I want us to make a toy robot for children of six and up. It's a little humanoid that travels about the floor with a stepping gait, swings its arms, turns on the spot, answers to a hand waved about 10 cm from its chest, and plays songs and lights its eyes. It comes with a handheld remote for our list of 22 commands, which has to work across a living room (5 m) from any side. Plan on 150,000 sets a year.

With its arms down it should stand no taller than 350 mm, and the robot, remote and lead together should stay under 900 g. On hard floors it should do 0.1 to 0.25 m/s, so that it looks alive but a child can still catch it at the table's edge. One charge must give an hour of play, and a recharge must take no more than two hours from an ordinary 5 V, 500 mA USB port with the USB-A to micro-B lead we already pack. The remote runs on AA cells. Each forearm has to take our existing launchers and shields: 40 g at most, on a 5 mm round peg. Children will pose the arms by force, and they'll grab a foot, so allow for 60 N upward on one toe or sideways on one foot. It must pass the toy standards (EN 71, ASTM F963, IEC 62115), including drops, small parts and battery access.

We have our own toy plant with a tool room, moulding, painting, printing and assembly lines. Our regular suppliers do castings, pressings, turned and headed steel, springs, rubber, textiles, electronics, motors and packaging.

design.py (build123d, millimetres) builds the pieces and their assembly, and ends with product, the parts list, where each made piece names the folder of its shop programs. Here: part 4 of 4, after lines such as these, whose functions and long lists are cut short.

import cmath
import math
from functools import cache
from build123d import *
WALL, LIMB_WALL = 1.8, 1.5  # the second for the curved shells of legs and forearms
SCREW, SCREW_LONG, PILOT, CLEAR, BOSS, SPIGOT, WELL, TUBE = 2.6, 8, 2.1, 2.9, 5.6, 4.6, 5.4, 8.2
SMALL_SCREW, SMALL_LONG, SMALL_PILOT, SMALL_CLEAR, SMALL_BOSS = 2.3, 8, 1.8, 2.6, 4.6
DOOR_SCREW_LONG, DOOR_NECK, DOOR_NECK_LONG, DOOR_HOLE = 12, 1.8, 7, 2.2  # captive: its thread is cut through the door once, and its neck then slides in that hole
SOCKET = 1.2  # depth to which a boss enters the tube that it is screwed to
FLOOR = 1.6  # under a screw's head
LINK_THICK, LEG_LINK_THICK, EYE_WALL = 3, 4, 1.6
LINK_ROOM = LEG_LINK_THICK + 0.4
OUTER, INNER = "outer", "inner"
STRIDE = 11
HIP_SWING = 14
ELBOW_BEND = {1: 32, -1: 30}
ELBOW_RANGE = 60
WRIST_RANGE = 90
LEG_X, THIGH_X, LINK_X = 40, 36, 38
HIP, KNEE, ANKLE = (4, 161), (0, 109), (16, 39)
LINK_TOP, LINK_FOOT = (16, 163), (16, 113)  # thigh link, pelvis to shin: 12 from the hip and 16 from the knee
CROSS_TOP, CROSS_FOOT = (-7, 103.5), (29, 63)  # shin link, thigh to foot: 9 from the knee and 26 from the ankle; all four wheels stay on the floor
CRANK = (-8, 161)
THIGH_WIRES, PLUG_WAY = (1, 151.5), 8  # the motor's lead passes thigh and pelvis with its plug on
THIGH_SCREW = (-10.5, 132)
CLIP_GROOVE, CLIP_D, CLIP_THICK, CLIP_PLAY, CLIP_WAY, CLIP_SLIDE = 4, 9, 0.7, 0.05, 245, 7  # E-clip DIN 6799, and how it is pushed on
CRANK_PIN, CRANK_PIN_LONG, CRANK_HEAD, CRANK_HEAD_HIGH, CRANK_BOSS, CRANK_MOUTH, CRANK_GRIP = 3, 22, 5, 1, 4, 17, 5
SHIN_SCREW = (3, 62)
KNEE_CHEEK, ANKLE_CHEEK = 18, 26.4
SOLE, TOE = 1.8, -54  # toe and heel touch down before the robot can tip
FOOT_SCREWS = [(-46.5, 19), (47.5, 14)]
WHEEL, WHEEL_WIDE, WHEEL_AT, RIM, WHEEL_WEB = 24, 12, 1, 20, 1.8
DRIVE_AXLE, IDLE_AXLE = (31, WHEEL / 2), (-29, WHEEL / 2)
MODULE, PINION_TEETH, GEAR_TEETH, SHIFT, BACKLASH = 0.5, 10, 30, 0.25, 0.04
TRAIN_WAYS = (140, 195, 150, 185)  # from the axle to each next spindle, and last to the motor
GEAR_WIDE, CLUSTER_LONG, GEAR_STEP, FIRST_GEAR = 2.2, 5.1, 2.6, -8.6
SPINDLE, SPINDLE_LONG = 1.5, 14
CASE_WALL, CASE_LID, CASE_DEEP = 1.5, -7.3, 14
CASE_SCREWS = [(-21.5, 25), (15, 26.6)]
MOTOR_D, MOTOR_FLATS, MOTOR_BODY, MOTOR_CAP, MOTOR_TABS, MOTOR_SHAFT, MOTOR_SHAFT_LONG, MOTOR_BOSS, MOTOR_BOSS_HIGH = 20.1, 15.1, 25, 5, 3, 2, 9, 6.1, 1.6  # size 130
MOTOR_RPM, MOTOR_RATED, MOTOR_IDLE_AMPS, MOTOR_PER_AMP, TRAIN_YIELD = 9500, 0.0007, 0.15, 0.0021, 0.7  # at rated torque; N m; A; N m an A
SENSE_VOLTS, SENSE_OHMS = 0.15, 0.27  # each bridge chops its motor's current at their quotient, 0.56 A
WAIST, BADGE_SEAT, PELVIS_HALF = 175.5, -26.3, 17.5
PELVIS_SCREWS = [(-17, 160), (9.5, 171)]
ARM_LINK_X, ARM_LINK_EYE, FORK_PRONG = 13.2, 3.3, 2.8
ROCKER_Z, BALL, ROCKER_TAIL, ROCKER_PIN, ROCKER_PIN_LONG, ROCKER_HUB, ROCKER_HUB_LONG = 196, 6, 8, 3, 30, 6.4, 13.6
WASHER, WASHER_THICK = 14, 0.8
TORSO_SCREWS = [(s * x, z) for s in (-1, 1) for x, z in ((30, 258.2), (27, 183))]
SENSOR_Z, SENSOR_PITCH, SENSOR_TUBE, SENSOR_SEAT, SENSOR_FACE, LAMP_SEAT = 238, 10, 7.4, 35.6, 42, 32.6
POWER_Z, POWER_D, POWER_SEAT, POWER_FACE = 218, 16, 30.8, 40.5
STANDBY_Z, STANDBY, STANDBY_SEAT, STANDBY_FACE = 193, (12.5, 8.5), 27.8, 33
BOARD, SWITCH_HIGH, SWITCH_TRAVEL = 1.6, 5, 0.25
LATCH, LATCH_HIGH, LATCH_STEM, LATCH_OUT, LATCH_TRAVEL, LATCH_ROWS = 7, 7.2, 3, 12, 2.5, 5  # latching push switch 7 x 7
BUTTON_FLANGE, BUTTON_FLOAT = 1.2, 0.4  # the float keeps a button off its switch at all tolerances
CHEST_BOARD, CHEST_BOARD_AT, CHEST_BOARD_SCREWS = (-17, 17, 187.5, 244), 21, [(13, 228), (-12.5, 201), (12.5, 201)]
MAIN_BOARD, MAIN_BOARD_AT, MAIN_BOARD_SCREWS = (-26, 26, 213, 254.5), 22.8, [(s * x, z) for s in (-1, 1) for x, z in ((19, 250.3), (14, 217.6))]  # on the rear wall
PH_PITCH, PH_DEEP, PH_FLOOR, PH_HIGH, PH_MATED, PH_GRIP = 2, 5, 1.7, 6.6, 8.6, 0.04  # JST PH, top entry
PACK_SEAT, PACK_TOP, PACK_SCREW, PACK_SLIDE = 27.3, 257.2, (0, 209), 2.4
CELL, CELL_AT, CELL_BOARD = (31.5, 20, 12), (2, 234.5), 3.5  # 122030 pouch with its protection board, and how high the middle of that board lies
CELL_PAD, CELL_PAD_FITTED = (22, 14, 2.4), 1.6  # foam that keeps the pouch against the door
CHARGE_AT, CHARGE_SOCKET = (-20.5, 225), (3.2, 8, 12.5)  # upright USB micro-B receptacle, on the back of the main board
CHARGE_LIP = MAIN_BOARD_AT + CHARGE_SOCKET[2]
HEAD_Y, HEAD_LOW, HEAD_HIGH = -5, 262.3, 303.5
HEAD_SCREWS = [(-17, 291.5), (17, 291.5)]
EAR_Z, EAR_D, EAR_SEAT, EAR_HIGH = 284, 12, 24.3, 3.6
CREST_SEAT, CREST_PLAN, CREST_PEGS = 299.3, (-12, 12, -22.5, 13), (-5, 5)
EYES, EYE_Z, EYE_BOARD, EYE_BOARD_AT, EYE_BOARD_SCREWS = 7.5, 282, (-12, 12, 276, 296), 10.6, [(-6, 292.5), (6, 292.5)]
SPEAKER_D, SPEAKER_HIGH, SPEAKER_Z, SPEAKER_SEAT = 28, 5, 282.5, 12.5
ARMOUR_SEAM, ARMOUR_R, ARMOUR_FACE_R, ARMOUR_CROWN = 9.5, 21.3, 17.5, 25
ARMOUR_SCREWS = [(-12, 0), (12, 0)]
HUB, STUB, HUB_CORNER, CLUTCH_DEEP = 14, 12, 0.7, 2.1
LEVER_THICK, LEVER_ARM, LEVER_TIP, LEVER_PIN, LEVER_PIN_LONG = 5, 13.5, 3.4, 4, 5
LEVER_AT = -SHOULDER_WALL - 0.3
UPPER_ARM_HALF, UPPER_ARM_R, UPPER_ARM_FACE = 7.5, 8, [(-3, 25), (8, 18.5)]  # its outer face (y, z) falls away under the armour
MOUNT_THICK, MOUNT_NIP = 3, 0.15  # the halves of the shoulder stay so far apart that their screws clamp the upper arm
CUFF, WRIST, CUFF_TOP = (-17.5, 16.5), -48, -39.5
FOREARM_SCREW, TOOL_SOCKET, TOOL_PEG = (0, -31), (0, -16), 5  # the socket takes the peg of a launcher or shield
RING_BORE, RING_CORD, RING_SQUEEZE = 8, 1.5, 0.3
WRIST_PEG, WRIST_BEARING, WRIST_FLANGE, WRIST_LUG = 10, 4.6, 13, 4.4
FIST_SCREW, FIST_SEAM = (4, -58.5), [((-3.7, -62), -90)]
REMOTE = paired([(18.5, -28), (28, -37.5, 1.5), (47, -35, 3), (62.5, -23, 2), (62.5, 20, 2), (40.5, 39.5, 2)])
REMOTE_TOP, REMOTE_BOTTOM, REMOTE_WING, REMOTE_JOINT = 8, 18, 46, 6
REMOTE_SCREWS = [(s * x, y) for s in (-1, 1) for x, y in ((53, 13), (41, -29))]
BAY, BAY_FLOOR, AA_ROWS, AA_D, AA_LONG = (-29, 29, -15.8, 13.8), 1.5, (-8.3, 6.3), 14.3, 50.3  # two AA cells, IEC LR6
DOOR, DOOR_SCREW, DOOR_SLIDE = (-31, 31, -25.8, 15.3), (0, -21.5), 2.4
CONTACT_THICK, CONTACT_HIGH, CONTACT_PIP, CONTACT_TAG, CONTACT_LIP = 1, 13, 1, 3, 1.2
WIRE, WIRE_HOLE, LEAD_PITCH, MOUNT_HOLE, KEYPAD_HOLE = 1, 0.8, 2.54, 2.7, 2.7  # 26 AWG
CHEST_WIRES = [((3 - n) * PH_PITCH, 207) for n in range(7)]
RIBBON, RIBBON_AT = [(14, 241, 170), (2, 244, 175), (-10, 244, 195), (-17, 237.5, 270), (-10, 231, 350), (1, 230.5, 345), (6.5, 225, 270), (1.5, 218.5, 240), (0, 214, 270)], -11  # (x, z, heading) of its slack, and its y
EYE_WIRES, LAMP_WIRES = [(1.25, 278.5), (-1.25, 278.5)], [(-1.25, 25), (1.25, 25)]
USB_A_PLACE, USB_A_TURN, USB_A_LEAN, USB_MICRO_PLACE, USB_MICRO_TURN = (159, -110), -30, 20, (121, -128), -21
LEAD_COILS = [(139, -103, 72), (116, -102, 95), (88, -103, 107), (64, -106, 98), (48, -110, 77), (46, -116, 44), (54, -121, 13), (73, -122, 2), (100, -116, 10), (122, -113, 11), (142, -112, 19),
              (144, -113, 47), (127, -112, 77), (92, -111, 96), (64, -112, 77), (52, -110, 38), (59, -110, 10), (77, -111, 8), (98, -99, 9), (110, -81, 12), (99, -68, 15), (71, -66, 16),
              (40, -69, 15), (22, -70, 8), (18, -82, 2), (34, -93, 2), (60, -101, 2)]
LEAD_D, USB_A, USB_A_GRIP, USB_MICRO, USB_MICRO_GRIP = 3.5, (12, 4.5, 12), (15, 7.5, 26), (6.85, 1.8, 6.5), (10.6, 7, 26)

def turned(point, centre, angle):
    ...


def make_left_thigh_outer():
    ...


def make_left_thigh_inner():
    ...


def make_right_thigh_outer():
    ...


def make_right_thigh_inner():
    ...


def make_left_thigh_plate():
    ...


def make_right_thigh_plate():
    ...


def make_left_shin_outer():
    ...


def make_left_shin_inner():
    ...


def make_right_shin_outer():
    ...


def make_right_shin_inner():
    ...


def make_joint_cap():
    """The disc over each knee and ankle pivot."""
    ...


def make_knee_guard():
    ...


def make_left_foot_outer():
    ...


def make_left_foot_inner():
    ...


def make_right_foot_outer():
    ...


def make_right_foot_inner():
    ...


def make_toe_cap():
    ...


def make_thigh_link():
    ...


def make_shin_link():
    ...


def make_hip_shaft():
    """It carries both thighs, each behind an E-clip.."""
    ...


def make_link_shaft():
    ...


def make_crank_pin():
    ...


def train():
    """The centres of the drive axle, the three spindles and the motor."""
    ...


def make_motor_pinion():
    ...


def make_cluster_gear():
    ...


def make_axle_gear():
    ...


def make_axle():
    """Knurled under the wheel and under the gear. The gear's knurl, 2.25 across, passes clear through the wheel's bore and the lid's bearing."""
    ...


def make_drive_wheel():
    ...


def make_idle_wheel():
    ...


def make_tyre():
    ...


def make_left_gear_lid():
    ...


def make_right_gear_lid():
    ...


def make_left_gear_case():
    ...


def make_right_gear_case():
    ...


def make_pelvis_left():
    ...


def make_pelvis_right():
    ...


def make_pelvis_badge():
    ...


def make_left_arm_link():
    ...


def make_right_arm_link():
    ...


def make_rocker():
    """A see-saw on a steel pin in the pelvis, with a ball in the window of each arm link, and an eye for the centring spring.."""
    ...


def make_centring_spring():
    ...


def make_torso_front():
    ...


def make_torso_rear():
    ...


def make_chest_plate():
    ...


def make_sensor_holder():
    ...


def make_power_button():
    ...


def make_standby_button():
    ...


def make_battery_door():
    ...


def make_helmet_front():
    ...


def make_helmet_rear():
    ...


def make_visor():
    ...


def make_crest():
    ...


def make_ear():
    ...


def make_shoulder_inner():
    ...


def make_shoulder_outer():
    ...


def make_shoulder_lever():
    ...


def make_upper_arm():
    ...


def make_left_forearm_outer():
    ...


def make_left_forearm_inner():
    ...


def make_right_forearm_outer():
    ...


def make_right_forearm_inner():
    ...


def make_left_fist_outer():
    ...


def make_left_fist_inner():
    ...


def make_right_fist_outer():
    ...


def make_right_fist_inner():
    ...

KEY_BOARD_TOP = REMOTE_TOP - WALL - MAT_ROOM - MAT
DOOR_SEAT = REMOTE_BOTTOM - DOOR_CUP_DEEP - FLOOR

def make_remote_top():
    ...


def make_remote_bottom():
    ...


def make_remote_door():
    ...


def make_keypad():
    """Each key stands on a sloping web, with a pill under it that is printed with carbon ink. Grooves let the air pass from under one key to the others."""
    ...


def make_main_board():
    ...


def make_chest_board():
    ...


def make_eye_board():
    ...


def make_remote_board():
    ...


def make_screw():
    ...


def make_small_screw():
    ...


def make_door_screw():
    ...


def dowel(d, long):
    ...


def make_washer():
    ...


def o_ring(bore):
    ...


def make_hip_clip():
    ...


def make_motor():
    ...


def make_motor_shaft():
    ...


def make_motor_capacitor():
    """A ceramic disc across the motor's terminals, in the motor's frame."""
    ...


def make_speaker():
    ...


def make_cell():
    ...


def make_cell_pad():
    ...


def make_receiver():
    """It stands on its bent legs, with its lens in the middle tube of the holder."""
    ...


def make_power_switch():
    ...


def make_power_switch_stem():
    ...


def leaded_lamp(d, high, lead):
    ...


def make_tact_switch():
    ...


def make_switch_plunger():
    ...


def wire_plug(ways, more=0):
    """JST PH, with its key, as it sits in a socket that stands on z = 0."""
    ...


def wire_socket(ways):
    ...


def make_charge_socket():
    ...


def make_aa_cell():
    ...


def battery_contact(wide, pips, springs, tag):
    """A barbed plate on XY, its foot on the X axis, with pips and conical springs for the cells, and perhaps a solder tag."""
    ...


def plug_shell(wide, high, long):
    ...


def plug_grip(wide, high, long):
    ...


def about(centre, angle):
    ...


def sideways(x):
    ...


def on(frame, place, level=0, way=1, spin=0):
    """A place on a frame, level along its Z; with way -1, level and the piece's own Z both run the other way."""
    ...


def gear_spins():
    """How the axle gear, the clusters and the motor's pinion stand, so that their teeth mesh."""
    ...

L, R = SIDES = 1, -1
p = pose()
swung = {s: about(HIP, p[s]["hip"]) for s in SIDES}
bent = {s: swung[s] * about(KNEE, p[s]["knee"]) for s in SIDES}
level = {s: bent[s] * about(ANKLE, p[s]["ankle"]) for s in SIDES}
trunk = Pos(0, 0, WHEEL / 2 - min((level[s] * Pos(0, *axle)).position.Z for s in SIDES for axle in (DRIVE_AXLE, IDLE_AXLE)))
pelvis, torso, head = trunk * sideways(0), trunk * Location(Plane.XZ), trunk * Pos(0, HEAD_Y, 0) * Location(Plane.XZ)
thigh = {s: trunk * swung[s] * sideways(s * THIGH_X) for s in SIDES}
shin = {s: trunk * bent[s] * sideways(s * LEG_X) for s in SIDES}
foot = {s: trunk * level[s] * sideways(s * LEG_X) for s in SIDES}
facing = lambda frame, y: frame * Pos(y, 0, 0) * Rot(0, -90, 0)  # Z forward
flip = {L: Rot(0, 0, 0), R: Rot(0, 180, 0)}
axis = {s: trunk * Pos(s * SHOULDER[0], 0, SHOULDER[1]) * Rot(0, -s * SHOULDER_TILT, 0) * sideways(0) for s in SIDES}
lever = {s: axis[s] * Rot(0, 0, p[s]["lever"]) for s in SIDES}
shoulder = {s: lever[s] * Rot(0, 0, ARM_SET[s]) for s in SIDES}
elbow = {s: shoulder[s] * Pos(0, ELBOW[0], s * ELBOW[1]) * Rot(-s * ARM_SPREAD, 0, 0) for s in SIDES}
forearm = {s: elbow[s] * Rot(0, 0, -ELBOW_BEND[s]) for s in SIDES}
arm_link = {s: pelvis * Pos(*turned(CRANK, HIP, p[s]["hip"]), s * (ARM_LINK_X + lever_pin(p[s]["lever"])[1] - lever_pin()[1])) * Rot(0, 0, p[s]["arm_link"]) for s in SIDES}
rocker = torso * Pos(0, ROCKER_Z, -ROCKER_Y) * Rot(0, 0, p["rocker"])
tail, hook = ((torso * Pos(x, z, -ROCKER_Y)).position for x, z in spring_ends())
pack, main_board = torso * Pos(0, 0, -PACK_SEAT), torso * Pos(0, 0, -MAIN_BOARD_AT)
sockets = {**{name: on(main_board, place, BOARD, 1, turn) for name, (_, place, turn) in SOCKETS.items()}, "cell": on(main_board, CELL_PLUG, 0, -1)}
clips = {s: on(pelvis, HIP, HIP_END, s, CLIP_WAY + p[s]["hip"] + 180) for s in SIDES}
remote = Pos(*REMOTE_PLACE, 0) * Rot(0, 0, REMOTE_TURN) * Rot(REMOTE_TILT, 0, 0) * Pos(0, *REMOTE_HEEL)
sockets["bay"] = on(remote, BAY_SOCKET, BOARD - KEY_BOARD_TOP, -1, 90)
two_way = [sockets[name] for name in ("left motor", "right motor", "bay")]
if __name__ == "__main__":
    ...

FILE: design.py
    bay = lambda end, y: remote * Pos(end * (BAY[1] - 0.1), y, -BAY_FLOOR) * Rot(0, -90 * end, 0) * Rot(0, 0, 90 * end)
    usb_a = Pos(*USB_A_PLACE, 0) * Rot(0, 0, USB_A_TURN) * Rot(0, 180 - USB_A_LEAN, 0) * Pos(-USB_A[0] / 2, 0, -USB_A[2])
    usb_micro = Pos(*USB_MICRO_PLACE, USB_MICRO_GRIP[1] / 2) * Rot(0, 0, USB_MICRO_TURN) * Rot(0, 90, 0) * Rot(0, 0, 90)
    centres, spins, head_seat, link_seat = train(), gear_spins(), SOCKET + FLOOR, LINK_ROOM / 2 + SOCKET + FLOOR
    motor = {s: on(foot[s], centres[-1], -CASE_LID - WALL, -s, 90 + 90 * s) for s in SIDES}
    cell_pitch = (AA_ROWS[1] - AA_ROWS[0]) / 2
    cell_end = BAY[1] - 0.2 - CONTACT_THICK - CONTACT_PIP - AA_LONG

    screws = {  # by the step that they close
        **{("foot", s): [*(on(foot[s], q, head_seat - 2, -s) for q in FOOT_SCREWS), on(foot[s], CROSS_FOOT, link_seat + LEG_X - LINK_X, -s)] for s in SIDES},
        **{("shin", s): [on(shin[s], SHIN_SCREW, head_seat, -s), on(shin[s], LINK_FOOT, link_seat + LEG_X - LINK_X, -s)] for s in SIDES},
        **{("thigh", s): [on(thigh[s], THIGH_SCREW, head_seat, -s), on(thigh[s], CROSS_TOP, link_seat + THIGH_X - LINK_X, -s)] for s in SIDES},
        **{("fist", s): [on(forearm[s], FIST_SCREW, head_seat, -s)] for s in SIDES},
        **{("forearm", s): [on(forearm[s], FOREARM_SCREW, head_seat, -s), on(forearm[s], (0, 0), head_seat - UPPER_ARM_HALF - 0.3, -s)] for s in SIDES},
        **{("shoulder", s): [on(shoulder[s], q, head_seat + MOUNT_THICK / 2 - ARMOUR_SEAM, -s) for q in ARMOUR_SCREWS] for s in SIDES},
        **{("hub", s): [on(shoulder[s], (0, 0), LEVER_THICK - LEVER_AT + 0.2 + WASHER_THICK, -s)] for s in SIDES},
        "pelvis": [on(pelvis, q, head_seat, -1) for q in PELVIS_SCREWS],
        "head": [on(head, q, head_seat, -1) for q in HEAD_SCREWS],
        "torso": [on(torso, q, head_seat, -1) for q in TORSO_SCREWS],
        "remote": [on(remote, q, head_seat + REMOTE_JOINT, -1) for q in REMOTE_SCREWS]}
    small_screws = {
        **{("case", s): [on(foot[s], q, CASE_LID + head_seat, s) for q in CASE_SCREWS] for s in SIDES},
        "chest board": [on(torso, q, BOARD - CHEST_BOARD_AT, -1) for q in CHEST_BOARD_SCREWS],
        "main board": [on(main_board, q, BOARD) for q in MAIN_BOARD_SCREWS],
        "eye board": [on(head, q, BOARD - EYE_BOARD_AT, -1) for q in EYE_BOARD_SCREWS]}
    door_screws = {"door": [on(pack, PACK_SCREW, FLOOR, -1)], "remote door": [on(remote, DOOR_SCREW, DOOR_SEAT + FLOOR, -1)]}

    assembly = Compound(children=[
        torso * make_torso_front(),  # Torso front-1
        torso * make_torso_rear(),  # Torso rear-1
        torso * make_chest_plate(),  # Chest plate-1
        pack * make_battery_door(),  # Battery door-1
        on(pack, CELL_AT, CELL_PAD_FITTED, -1) * make_cell(),  # Cell-1
        on(pack, (CELL_AT[0] - 2, CELL_AT[1]), 0, -1) * make_cell_pad(),  # Cell pad-1
        on(torso, CHARGE_AT, CHARGE_LIP, -1) * make_charge_socket(),  # Charging socket-1
        on(torso, (0, SENSOR_Z), CHEST_BOARD_AT) * make_sensor_holder(),  # Sensor holder-1
        on(torso, (0, POWER_Z), POWER_SEAT - BUTTON_FLANGE - BUTTON_FLOAT) * make_power_button(),  # Power button-1
        on(torso, (0, STANDBY_Z), STANDBY_SEAT - BUTTON_FLANGE - BUTTON_FLOAT) * make_standby_button(),  # Standby button-1
        on(torso, (0, 0), CHEST_BOARD_AT - BOARD) * make_chest_board(),  # Chest board-1
        on(torso, (0, POWER_Z), CHEST_BOARD_AT) * make_power_switch(),  # Power switch-1
        on(torso, (0, POWER_Z), CHEST_BOARD_AT) * make_power_switch_stem(),  # Power switch stem-1
        on(torso, (0, STANDBY_Z), CHEST_BOARD_AT) * make_tact_switch(),  # Tact switch-1
        on(torso, (0, STANDBY_Z), CHEST_BOARD_AT) * make_switch_plunger(),  # Switch plunger-1
        *[on(torso, (s * SENSOR_PITCH, SENSOR_Z), LAMP_SEAT - 1.1) * leaded_lamp(5, 8.6, 13.2) for s in SIDES],  # Infrared emitter
        on(torso, (0, SENSOR_Z), CHEST_BOARD_AT) * make_receiver(),  # Infrared receiver-1
        main_board * make_main_board(),  # Main board-1
        *[place * wire_socket(2) for place in two_way],  # Two-way socket
        *[place * wire_plug(2) for place in two_way],  # Two-way plug
        sockets["cell"] * wire_socket(3),  # Three-way socket-1
        sockets["cell"] * wire_plug(3),  # Three-way plug-1
        sockets["head"] * wire_socket(4),  # Four-way socket-1
        sockets["head"] * wire_plug(4),  # Four-way plug-1
        sockets["chest"] * wire_socket(7),  # Seven-way socket-1
        sockets["chest"] * wire_plug(7),  # Seven-way plug-1
        head * make_helmet_front(),  # Helmet front-1
        head * make_helmet_rear(),  # Helmet rear-1
        head * make_visor(),  # Visor-1
        trunk * Pos(0, 0, CREST_SEAT + 0.05) * make_crest(),  # Crest-1
        *[head * Pos(s * EAR_SEAT, EAR_Z, 0) * Rot(0, s * 90, 0) * make_ear() for s in SIDES],  # Ear
        on(head, (0, 0), EYE_BOARD_AT - BOARD) * make_eye_board(),  # Eye board-1
        *[on(head, (s * EYES, EYE_Z), EYE_BOARD_AT) * leaded_lamp(3, 5.3, 2.8) for s in SIDES],  # Eye lamp
        on(head, (0, SPEAKER_Z), SPEAKER_SEAT, -1) * make_speaker(),  # Speaker-1
        pelvis * make_pelvis_left(),  # Pelvis left-1
        pelvis * make_pelvis_right(),  # Pelvis right-1
        facing(pelvis, BADGE_SEAT) * make_pelvis_badge(),  # Pelvis badge-1
        on(pelvis, LINK_TOP) * make_link_shaft(),  # Link shaft-1
        on(pelvis, HIP) * make_hip_shaft(),  # Hip shaft-1
        *[clips[s] * make_hip_clip() for s in SIDES],  # Hip clip
        rocker * make_rocker(),  # Rocker-1
        on(torso, (0, ROCKER_Z), -ROCKER_PIN_LONG / 2) * dowel(ROCKER_PIN, ROCKER_PIN_LONG),  # Rocker pin-1
        Location(Plane(tail, z_dir=hook - tail)) * make_centring_spring(),  # Centring spring-1
        *[on(shoulder[s], (0, 0), LEVER_THICK - LEVER_AT + 0.2, -s) * make_washer() for s in SIDES],  # Washer
        arm_link[L] * Pos(0, 0, -LINK_THICK / 2) * make_left_arm_link(),  # Left arm link-1
        arm_link[R] * Pos(0, 0, LINK_THICK / 2) * make_right_arm_link(),  # Right arm link-1
        *[on(lever[s], (0, 0), -LEVER_AT, -s) * make_shoulder_lever() for s in SIDES],  # Shoulder lever
        *[shoulder[s] * flip[s] * Pos(0, 0, ARMOUR_SEAM) * make_shoulder_inner() for s in SIDES],  # Shoulder inner
        *[shoulder[s] * flip[s] * Pos(0, 0, ARMOUR_SEAM) * make_shoulder_outer() for s in SIDES],  # Shoulder outer
        *[elbow[s] * flip[s] * Pos(0, 0, -UPPER_ARM_HALF) * make_upper_arm() for s in SIDES],  # Upper arm
        *[on(forearm[s], (0, 0), UPPER_ARM_HALF + (RING_CORD - RING_SQUEEZE) / 2, -s) * o_ring(RING_BORE) for s in SIDES],  # Friction ring
        *[forearm[s] * Pos(0, WRIST + WRIST_BEARING / 2 - 0.1, 0) * Rot(90, 0, 0) * o_ring(RING_BORE) for s in SIDES],  # Friction ring
        *[on(lever[s], (0, 0), CLUTCH_DEEP - RING_CORD / 2 - 0.1 - LEVER_AT, -s) * o_ring(STUB) for s in SIDES],  # Clutch ring
        forearm[L] * make_left_forearm_outer(),  # Left forearm outer-1
        forearm[L] * make_left_forearm_inner(),  # Left forearm inner-1
        forearm[R] * make_right_forearm_outer(),  # Right forearm outer-1
        forearm[R] * make_right_forearm_inner(),  # Right forearm inner-1
        forearm[L] * make_left_fist_outer(),  # Left fist outer-1
        forearm[L] * make_left_fist_inner(),  # Left fist inner-1
        forearm[R] * make_right_fist_outer(),  # Right fist outer-1
        forearm[R] * make_right_fist_inner(),  # Right fist inner-1
        thigh[L] * make_left_thigh_outer(),  # Left thigh outer-1
        thigh[L] * make_left_thigh_inner(),  # Left thigh inner-1
        thigh[L] * make_left_thigh_plate(),  # Left thigh plate-1
        thigh[R] * make_right_thigh_outer(),  # Right thigh outer-1
        thigh[R] * make_right_thigh_inner(),  # Right thigh inner-1
        thigh[R] * make_right_thigh_plate(),  # Right thigh plate-1
        *[on(thigh[s], CRANK, -CRANK_BOSS, s) * make_crank_pin() for s in SIDES],  # Crank pin
        *[trunk * about(LINK_TOP, p[s]["thigh_link"]) * sideways(s * LINK_X) * make_thigh_link() for s in SIDES],  # Thigh link
        *[trunk * swung[s] * about(CROSS_TOP, p[s]["shin_link"]) * sideways(s * LINK_X) * make_shin_link() for s in SIDES],  # Shin link
        shin[L] * make_left_shin_outer(),  # Left shin outer-1
        shin[L] * make_left_shin_inner(),  # Left shin inner-1
        shin[R] * make_right_shin_outer(),  # Right shin outer-1
        shin[R] * make_right_shin_inner(),  # Right shin inner-1
        *[facing(shin[s], KNEE[0]) * make_knee_guard() for s in SIDES],  # Knee guard
        *[on(shin[s], q, cheek, way) * make_joint_cap() for s in SIDES for q, cheek in ((KNEE, KNEE_CHEEK), (ANKLE, ANKLE_CHEEK)) for way in SIDES],  # Joint cap
        foot[L] * make_left_foot_outer(),  # Left foot outer-1
        foot[L] * make_left_foot_inner(),  # Left foot inner-1
        foot[R] * make_right_foot_outer(),  # Right foot outer-1
        foot[R] * make_right_foot_inner(),  # Right foot inner-1
        *[facing(foot[s], TOE) * make_toe_cap() for s in SIDES],  # Toe cap
        foot[L] * Pos(0, 0, CASE_LID) * make_left_gear_case(),  # Left gear case-1
        foot[L] * Pos(0, 0, CASE_LID) * make_left_gear_lid(),  # Left gear lid-1
        foot[R] * Pos(0, 0, -CASE_LID) * make_right_gear_case(),  # Right gear case-1
        foot[R] * Pos(0, 0, -CASE_LID) * make_right_gear_lid(),  # Right gear lid-1
        *[motor[s] * make_motor() for s in SIDES],  # Motor
        *[motor[s] * make_motor_shaft() for s in SIDES],  # Motor shaft
        *[motor[s] * make_motor_capacitor() for s in SIDES],  # Motor capacitor
        *[on(foot[s], centres[4], -FIRST_GEAR - 0.9, -s, spins[4]) * make_motor_pinion() for s in SIDES],  # Motor pinion
        *[on(foot[s], centres[3 - k], k * GEAR_STEP - FIRST_GEAR, -s, spins[3 - k]) * make_cluster_gear() for s in SIDES for k in range(3)],  # Cluster gear
        *[on(foot[s], centres[3 - k], -CASE_LID - 0.7, -s) * dowel(SPINDLE, SPINDLE_LONG) for s in SIDES for k in range(3)],  # Spindle
        *[on(foot[s], DRIVE_AXLE, FIRST_GEAR - 3 * GEAR_STEP - GEAR_WIDE, s) * make_axle_gear() for s in SIDES],  # Axle gear
        *[on(foot[s], q, WHEEL_AT + WHEEL_WIDE, s) * make_axle() for q in (DRIVE_AXLE, IDLE_AXLE) for s in SIDES],  # Axle
        *[on(foot[s], DRIVE_AXLE, WHEEL_AT + WHEEL_WIDE / 2, s) * make_drive_wheel() for s in SIDES],  # Drive wheel
        *[on(foot[s], DRIVE_AXLE, WHEEL_AT + WHEEL_WIDE / 2, s) * make_tyre() for s in SIDES],  # Tyre
        *[on(foot[s], IDLE_AXLE, WHEEL_AT + WHEEL_WIDE / 2, s) * make_idle_wheel() for s in SIDES],  # Idle wheel
        *[place * make_screw() for places in screws.values() for place in places],  # Screw
        *[place * make_small_screw() for places in small_screws.values() for place in places],  # Small screw
        *[place * make_door_screw() for places in door_screws.values() for place in places],  # Door screw
        remote * make_remote_top(),  # Remote top-1
        remote * make_remote_bottom(),  # Remote bottom-1
        remote * Pos(0, 0, WALL - REMOTE_BOTTOM) * make_remote_door(),  # Remote door-1
        remote * Pos(0, 0, KEY_BOARD_TOP) * make_keypad(),  # Keypad-1
        remote * Pos(0, 0, KEY_BOARD_TOP - BOARD) * make_remote_board(),  # Remote board-1
        remote * Pos(0, REMOTE[5][1] - WALL - 1.05, 0) * Rot(-90, 0, 0) * leaded_lamp(3, 5.3, 2.8),  # Remote lamp-1
        bay(-1, sum(AA_ROWS) / 2) * battery_contact(2 * cell_pitch + 12, (-cell_pitch,), (cell_pitch,), False),  # Bridge contact-1
        bay(1, AA_ROWS[0]) * battery_contact(11, (0,), (), True),  # Plus contact-1
        bay(1, AA_ROWS[1]) * battery_contact(11, (), (0,), True),  # Minus contact-1
        *[remote * Pos(s * cell_end, y, -BAY_FLOOR - AA_D / 2 - 0.1) * Rot(0, s * 90, 0) * make_aa_cell() for s, y in zip(SIDES, AA_ROWS)],  # AA cell
        usb_a * plug_grip(*USB_A_GRIP),  # USB-A grip-1
        usb_a * plug_shell(*USB_A),  # USB-A shell-1
        usb_micro * plug_grip(*USB_MICRO_GRIP),  # Micro-B grip-1
        usb_micro * plug_shell(*USB_MICRO),  # Micro-B shell-1
    ])


    # ======== The product ========

    hand = {L: "left", R: "right"}
    copies = lambda name, *numbers: [f"{name}-{n}" for n in numbers]
    own = lambda s, *names: [f"{hand[s].title()} {name}-1" for name in names]
    nth = lambda s, name, each=1, skip=0: copies(name, *range(skip + (s == R) * each + 1, skip + (s == R) * each + each + 1))
    one = lambda s, name, skip=0: nth(s, name, 1, skip)[0]
    at = lambda frame, x=0, y=0, z=0: [round(v, 4) for v in (frame * Pos(x, y, z)).position]
    way = lambda frame, x=0, y=0, z=0: [round(v, 6) for v in (frame * Pos(x, y, z)).position - frame.position]
    put = lambda names, side=None, travel=60: {"put": [names] if isinstance(names, str) else names, **({"from": side, "travel": travel} if side else {})}
    group = lambda name, steps, side, travel=60: [{"group": name, "steps": steps}, put("@" + name, side, travel)]
    forward, backward, upward, across = [0, -1, 0], [0, 1, 0], [0, 0, 1], [1, 0, 0]

    def numbered(name, places):
        numbers = iter(range(1, 200))
        return {step: copies(name, *(next(numbers) for _ in these)) for step, these in places.items()}

    fastened = {**numbered("Screw", screws), **numbered("Small screw", small_screws), **numbered("Door screw", door_screws)}
    white, grey, black, natural = "#f1f1ee plastic", "#868b8d plastic", "#1c1c1e plastic", "#e9e6dc plastic"
    both = lambda *names: [f"{side} {name}" for name in names for side in ("Left", "Right")]
    made = [("ABS", white, ["Torso front", "Torso rear", "Battery door", "Helmet front", "Helmet rear", "Pelvis left", "Pelvis right", "Shoulder inner", "Shoulder outer", "Remote top", "Remote bottom", "Remote door",
                            *both(*(f"{link} {half}" for link in ("forearm", "thigh", "shin", "foot") for half in (OUTER, INNER)))]),
            ("ABS", grey, ["Chest plate", "Crest", "Pelvis badge", "Upper arm", "Knee guard", "Joint cap", "Toe cap", *both("thigh plate", "fist outer", "fist inner")]),
            ("ABS", black, ["Power button", "Standby button", "Sensor holder"]),
            ("ABS", "#3b3530 plastic", ["Ear"]),
            ("PC", "#0f2f78 clear", ["Visor"]),
            ("acetal (POM)", natural, [*both("arm link"), "Rocker", "Shoulder lever", "Cluster gear", "Axle gear"]),
            ("acetal (POM)", grey, ["Thigh link", "Shin link"]),
            ("acetal (POM)", black, ["Drive wheel", "Idle wheel", *both("gear case", "gear lid")]),
            ("PA6", natural, ["Motor pinion"]),
            ("rubber", "black rubber", ["Tyre"]),
            ("silicone", "#1d3c9c plastic", ["Keypad"]),
            ("cold-heading steel C10C", "zinc steel", ["Crank pin", "Axle"]),
            ("bolt steel 23MnB4", "zinc steel", ["Hip shaft", "Link shaft"]),
            ("spring steel", "steel", ["Centring spring"]),
            ("FR4", "green plastic", ["Main board", "Chest board", "Eye board", "Remote board"])]
    part = lambda name, material, finish, grams: {"bought": name, "material": material, "finish": finish, "grams": grams}
    motor_name, switch_name, lead_name = "brushed DC motor, size 130, 3.7 V 1 W, 13000 rpm, knurled shaft", "tact switch 6 x 6 x 5, 12 V 50 mA", "USB lead, A to micro-B, 5 V 1 A"
    latch_name = "PCB latching push switch 7 x 7, self-locking, 30 V 0.1 A"
    bought = {
        "Screw": {"bought": f"TAPPING {SCREW}x{SCREW_LONG}"}, "Small screw": {"bought": f"TAPPING {SMALL_SCREW}x{SMALL_LONG}"},
        "Door screw": {**part(f"captive tapping screw for battery doors, {SCREW} x {DOOR_SCREW_LONG}, waisted to {DOOR_NECK}", "steel", "zinc steel", 0.5),
                       "threads": [{"male": True, "d": SCREW, "pitch": -1, "from": [0, 0, -DOOR_NECK_LONG], "to": [0, 0, -DOOR_SCREW_LONG]}]},
        "Hip clip": {"bought": f"DIN6799 {CLIP_GROOVE}"}, "Spindle": {"bought": f"ISO2338 {SPINDLE}x{SPINDLE_LONG}"}, "Rocker pin": {"bought": f"ISO2338 {ROCKER_PIN}x{ROCKER_PIN_LONG}"},
        "Washer": part(f"penny washer 2.8 x {WASHER} x {WASHER_THICK}", "steel", "zinc steel", 0.9),
        "Friction ring": part(f"O-ring {RING_BORE} x {RING_CORD} NBR", "rubber NBR", "black rubber", 0.06),
        "Clutch ring": part(f"O-ring {STUB} x {RING_CORD} NBR", "rubber NBR", "black rubber", 0.09),
        "Motor": part(motor_name, "steel", "zinc steel", 16.6), "Motor shaft": part(motor_name, "steel", "steel", 0.27),
        "Motor capacitor": part("ceramic disc capacitor 100 nF 50 V", "ceramic", "#c98a3a plastic", 0.1),
        "Cell": part("high-rate lithium polymer cell 122030, 3.7 V 600 mAh, 10 C, with 3 A protection board and thermistor", "aluminium", "aluminium", 15.4),
        "Cell pad": part("self-adhesive foam pad {} x {} x {}".format(*CELL_PAD), "foam", "black rubber", 0.05),
        "Power switch": part(latch_name, "PA6", black, 0.62), "Power switch stem": part(latch_name, "PA6", natural, 0.08),
        "Speaker": part(f"speaker {SPEAKER_D} mm, 8 ohm 0.5 W", "steel", black, 5.4),
        "Tact switch": part(switch_name, "PA6", black, 0.2), "Switch plunger": part(switch_name, "PA6", black, 0.04),
        "Infrared emitter": part("infrared LED 5 mm, 940 nm, 20 mA", "epoxy", "#15131c plastic", 0.3), "Infrared receiver": part("infrared sensor module TSSP58038, 38 kHz, 2.5 to 5.5 V", "epoxy", "#15131c plastic", 0.3),
        "Eye lamp": part("LED 3 mm, blue, 10 mA", "epoxy", "#39c8ff plastic", 0.15), "Remote lamp": part("LED 3 mm, red, 5 mA", "epoxy", "red plastic", 0.15),
        "Charging socket": part(f"upright USB micro-B socket, {CHARGE_SOCKET[2]} high, through-hole shell, 5 V 1 A", "brass", "nickel", 0.7),
        **{f"{count}-way {kind}": part(f"JST PH {kind}, {ways} ways, 2 A", "PA6", natural, round(0.07 * ways, 2)) for count, ways in (("Two", 2), ("Three", 3), ("Four", 4), ("Seven", 7)) for kind in ("socket", "plug")},
        "AA cell": {"bought": "CELL AA"},
        "Bridge contact": part("AA battery contact, double, with spring", "steel", "nickel", 1.4), "Plus contact": part("AA battery contact, plus, with solder tag", "steel", "nickel", 0.5),
        "Minus contact": part("AA battery contact, minus, with spring and solder tag", "steel", "nickel", 0.8),
        "USB-A grip": part(lead_name + ": A plug", "PVC", black, 3.5), "USB-A shell": part(lead_name + ": A plug", "steel", "nickel", 1.8),
        "Micro-B grip": part(lead_name + ": micro-B plug", "PVC", black, 1.9), "Micro-B shell": part(lead_name + ": micro-B plug", "steel", "nickel", 0.4)}

    bodies = {"trunk": ["Torso rear-1"], "rocker": ["Rocker-1"]}
    joins = [["Chest plate-1", "Torso front-1", "glue"], ["Cell pad-1", "Torso rear-1", "glue"], ["Pelvis badge-1", "Pelvis left-1", "glue"], ["Speaker-1", "Helmet rear-1", "glue"],
             *([shaft, half, "press"] for shaft in ("Hip shaft-1", "Link shaft-1") for half in ("Pelvis left-1", "Pelvis right-1")), *([clip, "Hip shaft-1", "snap"] for clip in copies("Hip clip", 1, 2)),
             *([name, "Helmet front-1", "glue"] for name in ("Visor-1", "Crest-1", "Ear-1", "Ear-2")), ["Charging socket-1", "Main board-1", "solder"],
             *([name, "Chest board-1", "solder"] for name in ("Power switch-1", "Tact switch-1", *copies("Infrared emitter", 1, 2), "Infrared receiver-1")),
             *([name, "Eye board-1", "solder"] for name in copies("Eye lamp", 1, 2)),
             ["Remote lamp-1", "Remote top-1", "glue"], *([f"{end} contact-1", "Remote bottom-1", "press"] for end in ("Bridge", "Plus", "Minus"))]
    headers, cell_header, bay_header = [*copies("Two-way socket", 1, 2), "Four-way socket-1", "Seven-way socket-1"], "Three-way socket-1", "Two-way socket-3"
    plug = lambda header: header.replace("socket", "plug")
    joins += [join for header in (*headers, cell_header, bay_header) for join in ([header, "Remote board-1" if header == bay_header else "Main board-1", "solder"], [plug(header), header, "press"])]
    hinge = lambda name, on, moves, place, axis=across, **words: {"name": name, "type": "hinge", "on": on, "moves": moves, "at": place, "axis": axis, **words}
    # The links and the rocker leave one freedom to both legs and both levers. Its range stands on the left hip; the hinges that it moves turn only as far as the links take them.
    joints = [hinge("rocker", "trunk", "rocker", at(rocker), backward)]
    loops, couples, stops, followers, legs, arms = [], [], [], [], {}, {}

    for name, plunger, z, high, travel in (("power", "Power switch stem-1", POWER_Z, LATCH_OUT, LATCH_TRAVEL), ("standby", "Switch plunger-1", STANDBY_Z, SWITCH_HIGH, SWITCH_TRAVEL)):
        button = f"{name.title()} button-1"
        bodies |= {f"{name} button": [button], f"{name} plunger": [plunger]}
        joints += [{"name": f"{name} {what}", "type": "slide", "on": "trunk", "moves": f"{name} {what}", "at": at(torso, 0, z, CHEST_BOARD_AT + high), "axis": backward, "range": [-free, travel]}
                   for what, free in (("button", BUTTON_FLOAT), ("plunger", 0))]
        followers.append({"joint": f"{name} plunger", "between": [plunger, button], "toward": -1})

    for s, side in hand.items():
        out, inward, clusters, caps = [s, 0, 0], [-s, 0, 0], nth(s, "Cluster gear", 3), nth(s, "Joint cap", 4)
        lid, case, drive_axle, idle_axle = *own(s, "gear lid", "gear case"), one(s, "Axle"), one(s, "Axle", 2)
        thigh_outer, thigh_inner, plate, shin_outer, shin_inner, foot_outer, foot_inner = own(s, "thigh outer", "thigh inner", "thigh plate", "shin outer", "shin inner", "foot outer", "foot inner")
        forearm_outer, forearm_inner, fist_outer, fist_inner = own(s, "forearm outer", "forearm inner", "fist outer", "fist inner")
        elbow_ring, wrist_ring, clutch_ring, washer = one(s, "Friction ring"), one(s, "Friction ring", 2), one(s, "Clutch ring"), one(s, "Washer")
        bodies |= {f"{side} {name}": members for name, members in {
            "thigh": [thigh_outer, thigh_inner, plate, one(s, "Crank pin"), *fastened["thigh", s]],
            "shin": [shin_outer, shin_inner, one(s, "Knee guard"), *caps, *fastened["shin", s]],
            "foot": [foot_outer, foot_inner, one(s, "Toe cap"), lid, case, one(s, "Motor"), one(s, "Motor capacitor"), *nth(s, "Spindle", 3), *fastened["foot", s], *fastened["case", s]],
            "thigh link": nth(s, "Thigh link"), "shin link": nth(s, "Shin link"), "arm link": own(s, "arm link"), "lever": nth(s, "Shoulder lever"),
            "rotor": [one(s, "Motor shaft"), one(s, "Motor pinion")], **{f"gear {k + 1}": [clusters[k]] for k in range(3)},
            "wheel": [drive_axle, one(s, "Axle gear"), one(s, "Drive wheel"), one(s, "Tyre")], "idler": [idle_axle, one(s, "Idle wheel")],
            "upper arm": [one(s, "Shoulder inner"), one(s, "Shoulder outer"), one(s, "Upper arm"), clutch_ring, washer, *fastened["shoulder", s], *fastened["hub", s]],
            "forearm": [forearm_outer, forearm_inner, elbow_ring, *fastened["forearm", s]],
            "fist": [fist_outer, fist_inner, wrist_ring, *fastened["fist", s]]}.items()}
        # Plates, guards and caps are solvent-bonded, so that a child can't pull off a small part.
        joins += [[plate, thigh_outer, "glue"], [one(s, "Crank pin"), thigh_inner, "press"], [one(s, "Knee guard"), shin_outer, "glue"], [one(s, "Toe cap"), foot_outer, "glue"],
                  *([cap, (shin_outer, shin_inner)[(k + (s == R)) % 2], "glue"] for k, cap in enumerate(caps)),
                  [one(s, "Motor capacitor"), one(s, "Motor"), "solder"], [one(s, "Motor pinion"), one(s, "Motor shaft"), "press"], [one(s, "Tyre"), one(s, "Drive wheel"), "press"],  # the tyre is stretched on
                  [one(s, "Axle gear"), drive_axle, "press"], [one(s, "Drive wheel"), drive_axle, "press"], [one(s, "Idle wheel"), idle_axle, "press"]]

        link = s * (LINK_X - LEG_X)
        stages = [f"{side} {name}" for name in ("wheel", "gear 3", "gear 2", "gear 1", "rotor")]
        gears = [one(s, "Axle gear"), *clusters[::-1], one(s, "Motor pinion")]
        joints += [
            hinge(f"{side} hip", "trunk", f"{side} thigh", at(thigh[s], *HIP), **({"range": [-HIP_SWING - STRIDE, HIP_SWING - STRIDE]} if s == L else {})),
            hinge(f"{side} knee", f"{side} thigh", f"{side} shin", at(shin[s], *KNEE)),
            hinge(f"{side} ankle", f"{side} shin", f"{side} foot", at(foot[s], *ANKLE)),
            hinge(f"{side} thigh link", "trunk", f"{side} thigh link", at(pelvis, *LINK_TOP, s * LINK_X)),
            hinge(f"{side} shin link", f"{side} thigh", f"{side} shin link", at(thigh[s], *CROSS_TOP, s * (LINK_X - THIGH_X))),
            hinge(f"{side} arm link", f"{side} thigh", f"{side} arm link", at(arm_link[s]), type="turn-slide"),
            hinge(f"{side} arm swing", "trunk", f"{side} lever", at(lever[s], z=s * (LEVER_AT - LEVER_THICK / 2)), way(axis[s], z=1)),
            hinge(f"{side} shoulder", f"{side} lever", f"{side} upper arm", at(lever[s], z=s * LEVER_AT), way(axis[s], z=1), holds_by=[clutch_ring, one(s, "Shoulder lever")]),
            hinge(f"{side} elbow", f"{side} upper arm", f"{side} forearm", at(elbow[s]), way(elbow[s], z=-1), range=[-ELBOW_BEND[s], ELBOW_RANGE - ELBOW_BEND[s]], holds_by=[elbow_ring, one(s, "Upper arm")]),
            hinge(f"{side} wrist", f"{side} forearm", f"{side} fist", at(forearm[s], 0, WRIST + WRIST_BEARING / 2), way(forearm[s], y=1), range=[-WRIST_RANGE, WRIST_RANGE], holds_by=[wrist_ring, forearm_outer]),
            hinge(f"{side} idler", f"{side} foot", f"{side} idler", at(foot[s], *IDLE_AXLE, s * CASE_LID)),
            *(hinge(stage, f"{side} foot", stage, at(foot[s], *centre, s * (FIRST_GEAR - (3 - k) * GEAR_STEP))) for k, (stage, centre) in enumerate(zip(stages, centres)))]
        loops += [{"between": [f"{side} thigh link", f"{side} shin"], "at": at(shin[s], *LINK_FOOT, link), "axis": across},
                  {"between": [f"{side} shin link", f"{side} foot"], "at": at(foot[s], *CROSS_FOOT, link), "axis": across},
                  {"between": [f"{side} arm link", f"{side} lever"], "type": "slot", "at": at(lever[s], LEVER_ARM, 0, s * (LEVER_AT - LEVER_THICK - LEVER_PIN_LONG / 2)), "axis": across, "along": way(arm_link[s], 1)},
                  {"between": [f"{side} arm link", "rocker"], "type": "slot", "at": at(rocker, s * ARM_LINK_X), "axis": backward, "along": across}]
        couples += [{"follows": b, "drive": a, "ratio": -GEAR_TEETH / PINION_TEETH, "between": [y, x]} for a, b, x, y in zip(stages, stages[1:], gears, gears[1:])]
        stops += [{"joint": f"{side} elbow", "at": end, "between": [forearm_outer, one(s, "Upper arm")]} for end in (-ELBOW_BEND[s], ELBOW_RANGE - ELBOW_BEND[s])]
        stops += [{"joint": f"{side} wrist", "at": end * WRIST_RANGE, "between": [fist_outer, forearm_inner]} for end in SIDES]

        legs[s] = [  # built on its outer halves, whose spigots take the links' eyes
            put(shin_outer), put(thigh_outer, inward),
            *group(f"{side} foot", [
                put(foot_outer),
                *group(f"{side} gearbox", [
                    put(lid), put([one(s, "Motor"), one(s, "Motor shaft")], out), put(one(s, "Motor capacitor"), out), put(one(s, "Motor pinion"), inward), put(nth(s, "Spindle", 3), inward),
                    *(put(cluster, inward) for cluster in clusters),
                    *group(f"{side} drive axle", [put(one(s, "Drive wheel")), put(one(s, "Tyre"), out), put(drive_axle, out)], out),
                    *group(f"{side} idle axle", [put(one(s, "Idle wheel")), put(idle_axle, out)], out),
                    put(one(s, "Axle gear"), inward), put(case, inward), put(fastened["case", s], out)], inward),
                put(one(s, "Shin link"), inward), put(foot_inner, inward), put(fastened["foot", s], inward), put(one(s, "Toe cap"), way(foot[s], -1))], inward, 80),
            put(one(s, "Thigh link"), inward), *group(f"{side} crank", [put(thigh_inner), put(one(s, "Crank pin"), out)], inward), put(fastened["thigh", s], inward),
            put(shin_inner, inward), put(fastened["shin", s], inward), put(one(s, "Knee guard"), way(shin[s], -1)), put(caps[::2], across), put(caps[1::2], [-1, 0, 0])]
        wide, near, hub_out, hub_in = way(elbow[s], z=s), way(elbow[s], z=-s), way(axis[s], z=s), way(axis[s], z=-s)
        arms[s] = [
            put(forearm_inner), put(elbow_ring, wide), put(one(s, "Upper arm"), wide),
            *group(f"{side} fist", [put(fist_inner), put(fist_outer, wide), put(fastened["fist", s], near), put(wrist_ring, way(forearm[s], y=1))], wide),
            put(forearm_outer, wide), put(fastened["forearm", s], near),
            put(one(s, "Shoulder inner"), hub_in), put(one(s, "Shoulder outer"), hub_out), put(fastened["shoulder", s], hub_in),
            put(clutch_ring, hub_in), put(one(s, "Shoulder lever"), hub_in), put(washer, hub_in), put(fastened["hub", s], hub_in)]

    stops += [{"joint": "left hip", "at": end * HIP_SWING - STRIDE, "between": ["Crank pin-1", "Pelvis left-1"]} for end in SIDES]
    keys_down = way(remote, z=-1)
    handset = ["Remote top-1", "Remote bottom-1", "Remote door-1", "Keypad-1", "Remote board-1", "Remote lamp-1", "Bridge contact-1", "Plus contact-1", "Minus contact-1", *copies("AA cell", 1, 2), bay_header, plug(bay_header),
               *fastened["remote"], *fastened["remote door"]]
    bodies["remote control"] = handset
    joints.append({"name": "remote control", "type": "slide", "on": "right foot", "moves": "remote control", "at": at(remote), "axis": way(Rot(0, 0, 25), -1), "range": [0, 150], "loose": True})
    bodies["charging lead"] = ["USB-A grip-1", "USB-A shell-1", "Micro-B grip-1", "Micro-B shell-1"]
    joints.append({"name": "charging lead", "type": "slide", "on": "trunk", "moves": "charging lead", "at": at(usb_micro), "axis": across, "range": [0, 120], "loose": True})
    # Gears and spindles are greased before the case is shut. Each motor comes with its lead and plug on; the lead is laid in the leg's open halves, and the plug is passed through thigh
    # and pelvis as the leg goes on. Torso rear lies on its back in a nest that also bears the arms until the chest is on. The order has no words for these steps
    rightward = [-1, 0, 0]
    order = [
        put("Torso rear-1"),
        *group("controller", [put("Main board-1"), put(headers, forward), put([cell_header, "Charging socket-1"], backward)], forward), put(fastened["main board"], forward),
        *group("lower body", [
            put("Pelvis left-1"), put(["Hip shaft-1", "Link shaft-1"], rightward, 100), put("Left arm link-1", rightward),
            *group("see-saw", [put("Rocker-1"), put("Rocker pin-1", forward)], rightward), put("Centring spring-1", rightward),
            put("Right arm link-1", rightward), put("Pelvis right-1", rightward), put(fastened["pelvis"], rightward), put("Pelvis badge-1", forward),
            *(step for s, side in hand.items() for step in (*group(f"{side} leg", legs[s], [s, 0, 0], 80), {"put": nth(s, "Hip clip"), "path": [way(clips[s], -CLIP_SLIDE), [40 * s, 0, 0]]},
                                                           put(own(s, "thigh plate"), [s, 0, 0])))], forward, 140),
        *(step for s, side in hand.items() for step in group(f"{side} arm", arms[s], forward, 140)),
        *group("head", [
            put("Helmet front-1"), put("Visor-1", backward),
            *group("eyes", [put("Eye board-1"), put(copies("Eye lamp", 1, 2), forward)], backward), put(fastened["eye board"], backward),
            *group("back of the head", [put("Helmet rear-1"), put("Speaker-1", forward)], backward), put(fastened["head"], backward),
            put("Crest-1", upward), put("Ear-1", across), put("Ear-2", [-1, 0, 0])], forward),
        put([plug(header) for header in headers], forward),
        *group("chest", [
            put("Torso front-1"), put("Chest plate-1", forward), put(["Power button-1", "Standby button-1", "Sensor holder-1"], backward),
            *group("sensors", [put("Chest board-1"), put(["Power switch-1", "Power switch stem-1"], forward), put(["Tact switch-1", "Switch plunger-1"], forward),
                               put([*copies("Infrared emitter", 1, 2), "Infrared receiver-1"], forward)], backward),
            put(fastened["chest board"], backward)], forward, 80),
        put(fastened["torso"], backward), put("Cell pad-1", backward), put("Cell-1", backward), put(plug(cell_header), backward),
        {"put": ["Battery door-1"], "path": [[0, 0, -PACK_SLIDE], [0, 40, 0]]}, put(fastened["door"], backward),
        *group("remote control", [
            put("Remote top-1"), put("Keypad-1", keys_down), *group("key board", [put("Remote board-1"), put(bay_header, keys_down)], keys_down), put("Remote lamp-1", keys_down), put(plug(bay_header), keys_down),
            *group("battery bay", [put("Remote bottom-1"), put(["Bridge contact-1", "Plus contact-1", "Minus contact-1"], keys_down)], keys_down), put(fastened["remote"], keys_down),
            put("AA cell-1", keys_down), put("AA cell-2", keys_down), {"put": ["Remote door-1"], "path": [way(remote, y=-DOOR_SLIDE), way(remote, z=-30)]}, put(fastened["remote door"], keys_down)], forward, 100),
        put(["USB-A grip-1", "USB-A shell-1"], upward), put(["Micro-B grip-1", "Micro-B shell-1"], upward)]

    def cable(colour, *runs, d=WIRE):
        """Each run is a body, a frame on it and points in that frame."""
        points = [(body, Vector(at(frame, *point))) for body, frame, run in runs for point in run]
        heads = [(b[1] - a[1]).normalized() for a, b in zip(points, points[1:])]
        ways = [heads[0], *((a + b).normalized() for a, b in zip(heads, heads[1:])), heads[-1]]
        return {"d": d, "finish": f"{colour} rubber", "through": [[body, list(point), [round(v, 3) for v in head]] for (body, point), head in zip(points, ways)]}

    pin = lambda name, n, body="trunk": (body, sockets[name], [(n * PH_PITCH, 0, PH_MATED), (n * PH_PITCH, 0, PH_MATED + 1.5)])
    poles = ((-0.5, "red"), (0.5, "black"))
    cables = []
    for n, colour in poles:
        e = 1.2 * n
        for s, side in hand.items():
            terminal = centres[-1][0] + 0.66 * MOTOR_D * n
            cables.append(cable(
                colour, pin(f"{side} motor", n),
                ("trunk", trunk, [(s * x + e, y, z) for x, y, z in ((5, 5, 221), (4.5, 1, 213), (4, -4, 206), (4, -10, 202.5), (4.5, -11.5, 195), (5, -11, 183), (5.5, -9, 168))]),
                ("trunk", trunk, [(s * 6, -4 + e, 157), (s * 8.5, 0 + e, 152.3), (s * 13, THIGH_WIRES[0] + e, THIGH_WIRES[1])]),
                (f"{side} thigh", trunk * swung[s], [(s * 22, THIGH_WIRES[0] + e, THIGH_WIRES[1]), (s * 30, e, 147), (s * 34.5, -2 + e, 128), (s * 34.9, e, 110), (s * 34.9, 0.6 + e, 100)]),
                (f"{side} shin", trunk * bent[s], [(s * 34.5, 3 + e, 88), (s * 35, 10.5 + e, 66), (s * 39, 12 + e, 55)]),
                (f"{side} foot", trunk * level[s], [(s * 41.5, 12 + e, 45), (s * 47, 9 + e, 34), (s * 55, terminal + 1, 29.5), (s * 60.6, terminal, 28.4), (s * 61.5, terminal, centres[-1][1] + 4), (s * 61.5, terminal, centres[-1][1] + 1)])))
        cables += [
            cable(colour, pin("head", n - 1), ("trunk", trunk, [(-4.5 + e, 3, 249), (-5 + e, -5, 251), (-5 + e, -4, 259), (-2 + 3 * n, -2, 269), (6 * n, 1.4, 274), (6 * n, 4.4, 274.4)])),
            cable(colour, pin("head", n + 1), ("trunk", trunk, [(1 + e, 3, 249), (3 + e, -5, 251), (3, -5 + e, 260), (1.5 - 2 * n, -7, 273), *((EYE_WIRES[n > 0][0], HEAD_Y - EYE_BOARD_AT + BOARD + y, EYE_WIRES[0][1]) for y in (2, 0))])),
            cable(colour, pin("bay", n, "remote control"),  # 90 long, so that the shells can lie side by side when it is plugged
                  ("remote control", remote, [*((x, y, z + e) for x, y, z in ((40.5, -5.5, -12), (44, -11, -12.5), (50, -12, -11), (54.5, -5, -11), (50, 3, -13), (41, 8, -13.5), (34, 4, -12))),
                                              (33.3, AA_ROWS[n > 0] / 2, -6), (32.5, AA_ROWS[n > 0], 0), (BAY[1] + 1.4, AA_ROWS[n > 0], 1), (BAY[1] - 0.4, AA_ROWS[n > 0], 1)])),
            cable(colour, ("remote control", remote, [(LAMP_WIRES[n < 0][0], y, z) for y, z in ((33.9, 0), (29, -0.6), (LAMP_WIRES[0][1], KEY_BOARD_TOP - BOARD - 0.4), (LAMP_WIRES[0][1], KEY_BOARD_TOP - BOARD))]))]
    for n, colour in ((-1, "red"), (0, "black"), (1, "yellow")):
        lie, middle = 1.1 * n, PACK_SEAT + CELL_PAD_FITTED + CELL_BOARD
        cables.append(cable(colour, pin("cell", n), ("trunk", trunk, [(7 + lie, 34, 220.5 - lie), (16, 33.6, 222 - lie), (21.6 + lie, 33, 227), (21 + lie, middle, CELL_AT[1] - 1 + lie), (CELL_AT[0] + CELL[0] / 2, middle, CELL_AT[1] + lie)])))
    for n, (x, z) in enumerate(CHEST_WIRES, -3):  # 120 long, so that the chest can lie beside the back when it is plugged
        slack = [turned((a, b - 1.1 * n), (a, b), heading) for a, b, heading in RIBBON]
        cables.append(cable("grey", pin("chest", n), ("trunk", trunk, [(21, -3, 238 + 1.4 * n), *((a, RIBBON_AT, b) for a, b in slack), (x, RIBBON_AT - 3.5, z + 1), (x, BOARD - CHEST_BOARD_AT + 1.5, z), (x, BOARD - CHEST_BOARD_AT, z)])))
    cables.append(cable("black", ("charging lead", usb_a, [(0, 0, -USB_A_GRIP[2]), (0, 0, -USB_A_GRIP[2] - 6)]), ("charging lead", Location(), LEAD_COILS),
                        ("charging lead", usb_micro, [(0, 0, -USB_MICRO_GRIP[2] - 6), (0, 0, -USB_MICRO_GRIP[2])]), d=LEAD_D))
    ratio, most_torque = (GEAR_TEETH / PINION_TEETH) ** len(TRAIN_WAYS), (SENSE_VOLTS / SENSE_OHMS - MOTOR_IDLE_AMPS) * MOTOR_PER_AMP

    product = {
        "name": "Gesture toy robot with remote control",
        "yearly": 150000,
        "pieces": {**{name: {"folder": name.lower().replace(" ", "_"), "material": material, "finish": finish} for material, finish, names in made for name in names}, **bought},
        "bodies": bodies,
        "joins": joins,
        "joints": joints,
        "loops": loops,
        "couples": couples,
        "stops": stops,
        "followers": followers,
        # The spring keeps the rocker from rattling, and helps the legs' weight to bring them together when the robot is lifted; on the floor the gears' drag holds the stride.
        "springs": [{"copy": "Centring spring-1", "from": ["rocker", list(tail)], "to": ["trunk", list(hook)]}],
        "rolls": {"along": forward, "wheels": [[f"{side} {joint}", one(s, name)] for s, side in hand.items() for joint, name in (("wheel", "Tyre"), ("idler", "Idle wheel"))], "driven_by": "left wheel"},
        "drives": [{"joint": f"{side} wheel", "by": [one(s, "Motor"), one(s, "Motor shaft")], "rated": round(MOTOR_RATED * ratio * TRAIN_YIELD, 3), "peak": round(most_torque * ratio * TRAIN_YIELD, 3),
                    "speed": round(6 * MOTOR_RPM / ratio)} for s, side in hand.items()],
        "tools": [{"on": own(s, "forearm outer")[0], "at": at(forearm[s], *TOOL_SOCKET, s * 19), "payload_kg": 0.04} for s in SIDES],
        # Rails. VBAT: the cell, 3.7 V, by one three-way plug (2 A; plus, minus, thermistor) on the back of the main board: 0.6 A running, and 1.6 A at most with both wheels held and the sound loud.
        # VSW: VBAT behind a MOSFET whose gate the latching power switch pulls down. It feeds bridges, amplifier and regulator, so that the power button cuts the drives whatever the controller does.
        # +3V0: regulator on the main board, 60 mA. VBUS: the charging socket, 5 V, 0.42 A (0.7 C) by a TP4056 that reads the thermistor. While it charges the eyes glow, and VBUS holds the bridges asleep.
        # Remote control: two AA cells, 3 V, 20 mA, by two wires and a plug from the contacts to its board, where a transistor blocks reversed cells.
        # Motors: one bridge of the DRV8847 each (2.7 to 18 V, 1 A rms, 1.3 ohm), 0.25 A running, 0.48 A at rated torque and chopped at 0.56 A, by a two-way plug (2 A) and two 26 AWG wires through hip, knee and ankle.
        # The tyres slip at about 0.3 A, so only a hand can stall a wheel. The chip loses 0.16 W running and 1 W with both wheels held, and cuts out by itself if it overheats.
        # The controller's program is not part of this design; it has to ramp each start and stop over 0.5 s (0.4 m/s2), end a move after a few seconds, warn when it reads the cell low,
        # end play at 3.4 V, and keep the slower foot rolling at 0.08 m/s while the robot steps.
        # Speaker: PAM8302 amplifier, two wires. Eye lamps: one transistor, two wires. These four share the head's four-way plug, so that no lead with a supply on it fits a motor's socket.
        # Infrared emitters (pulsed at 38 kHz), receiver and standby button: pins of the controller, by the seven-way plug.
        "cables": cables,
        "order": order,
        "beside": bodies["charging lead"],
        "show": [{"light": True, "seconds": 0.5},
                 {"move": {"remote control": 150, "charging lead": 120}, "seconds": 0.6},
                 *({"move": {"left hip": -2 * STRIDE * (k % 2), "left wheel": 140 * k, "right wheel": 140 * k}, "seconds": 0.7} for k in (1, 2, 3)),
                 {"move": {"left shoulder": -90, "right shoulder": -105, "left elbow": -25, "right elbow": 25, "left wrist": 80, "right wrist": -80}, "seconds": 1.2},
                 {"move": {"left shoulder": 0, "right shoulder": 0, "left elbow": 0, "right elbow": 0, "left wrist": 0, "right wrist": 0}, "seconds": 1},
                 {"move": {"left hip": 0, "left wheel": 0, "right wheel": 0}, "seconds": 1}],
        "spec": {"grams": 677, "volts": 3.7, "watts": 1.3, "run_hours": 1}}  # the mass is an estimate: robot 532, remote control 125, lead 20; the power is the mean of play, with the motors on for half of it
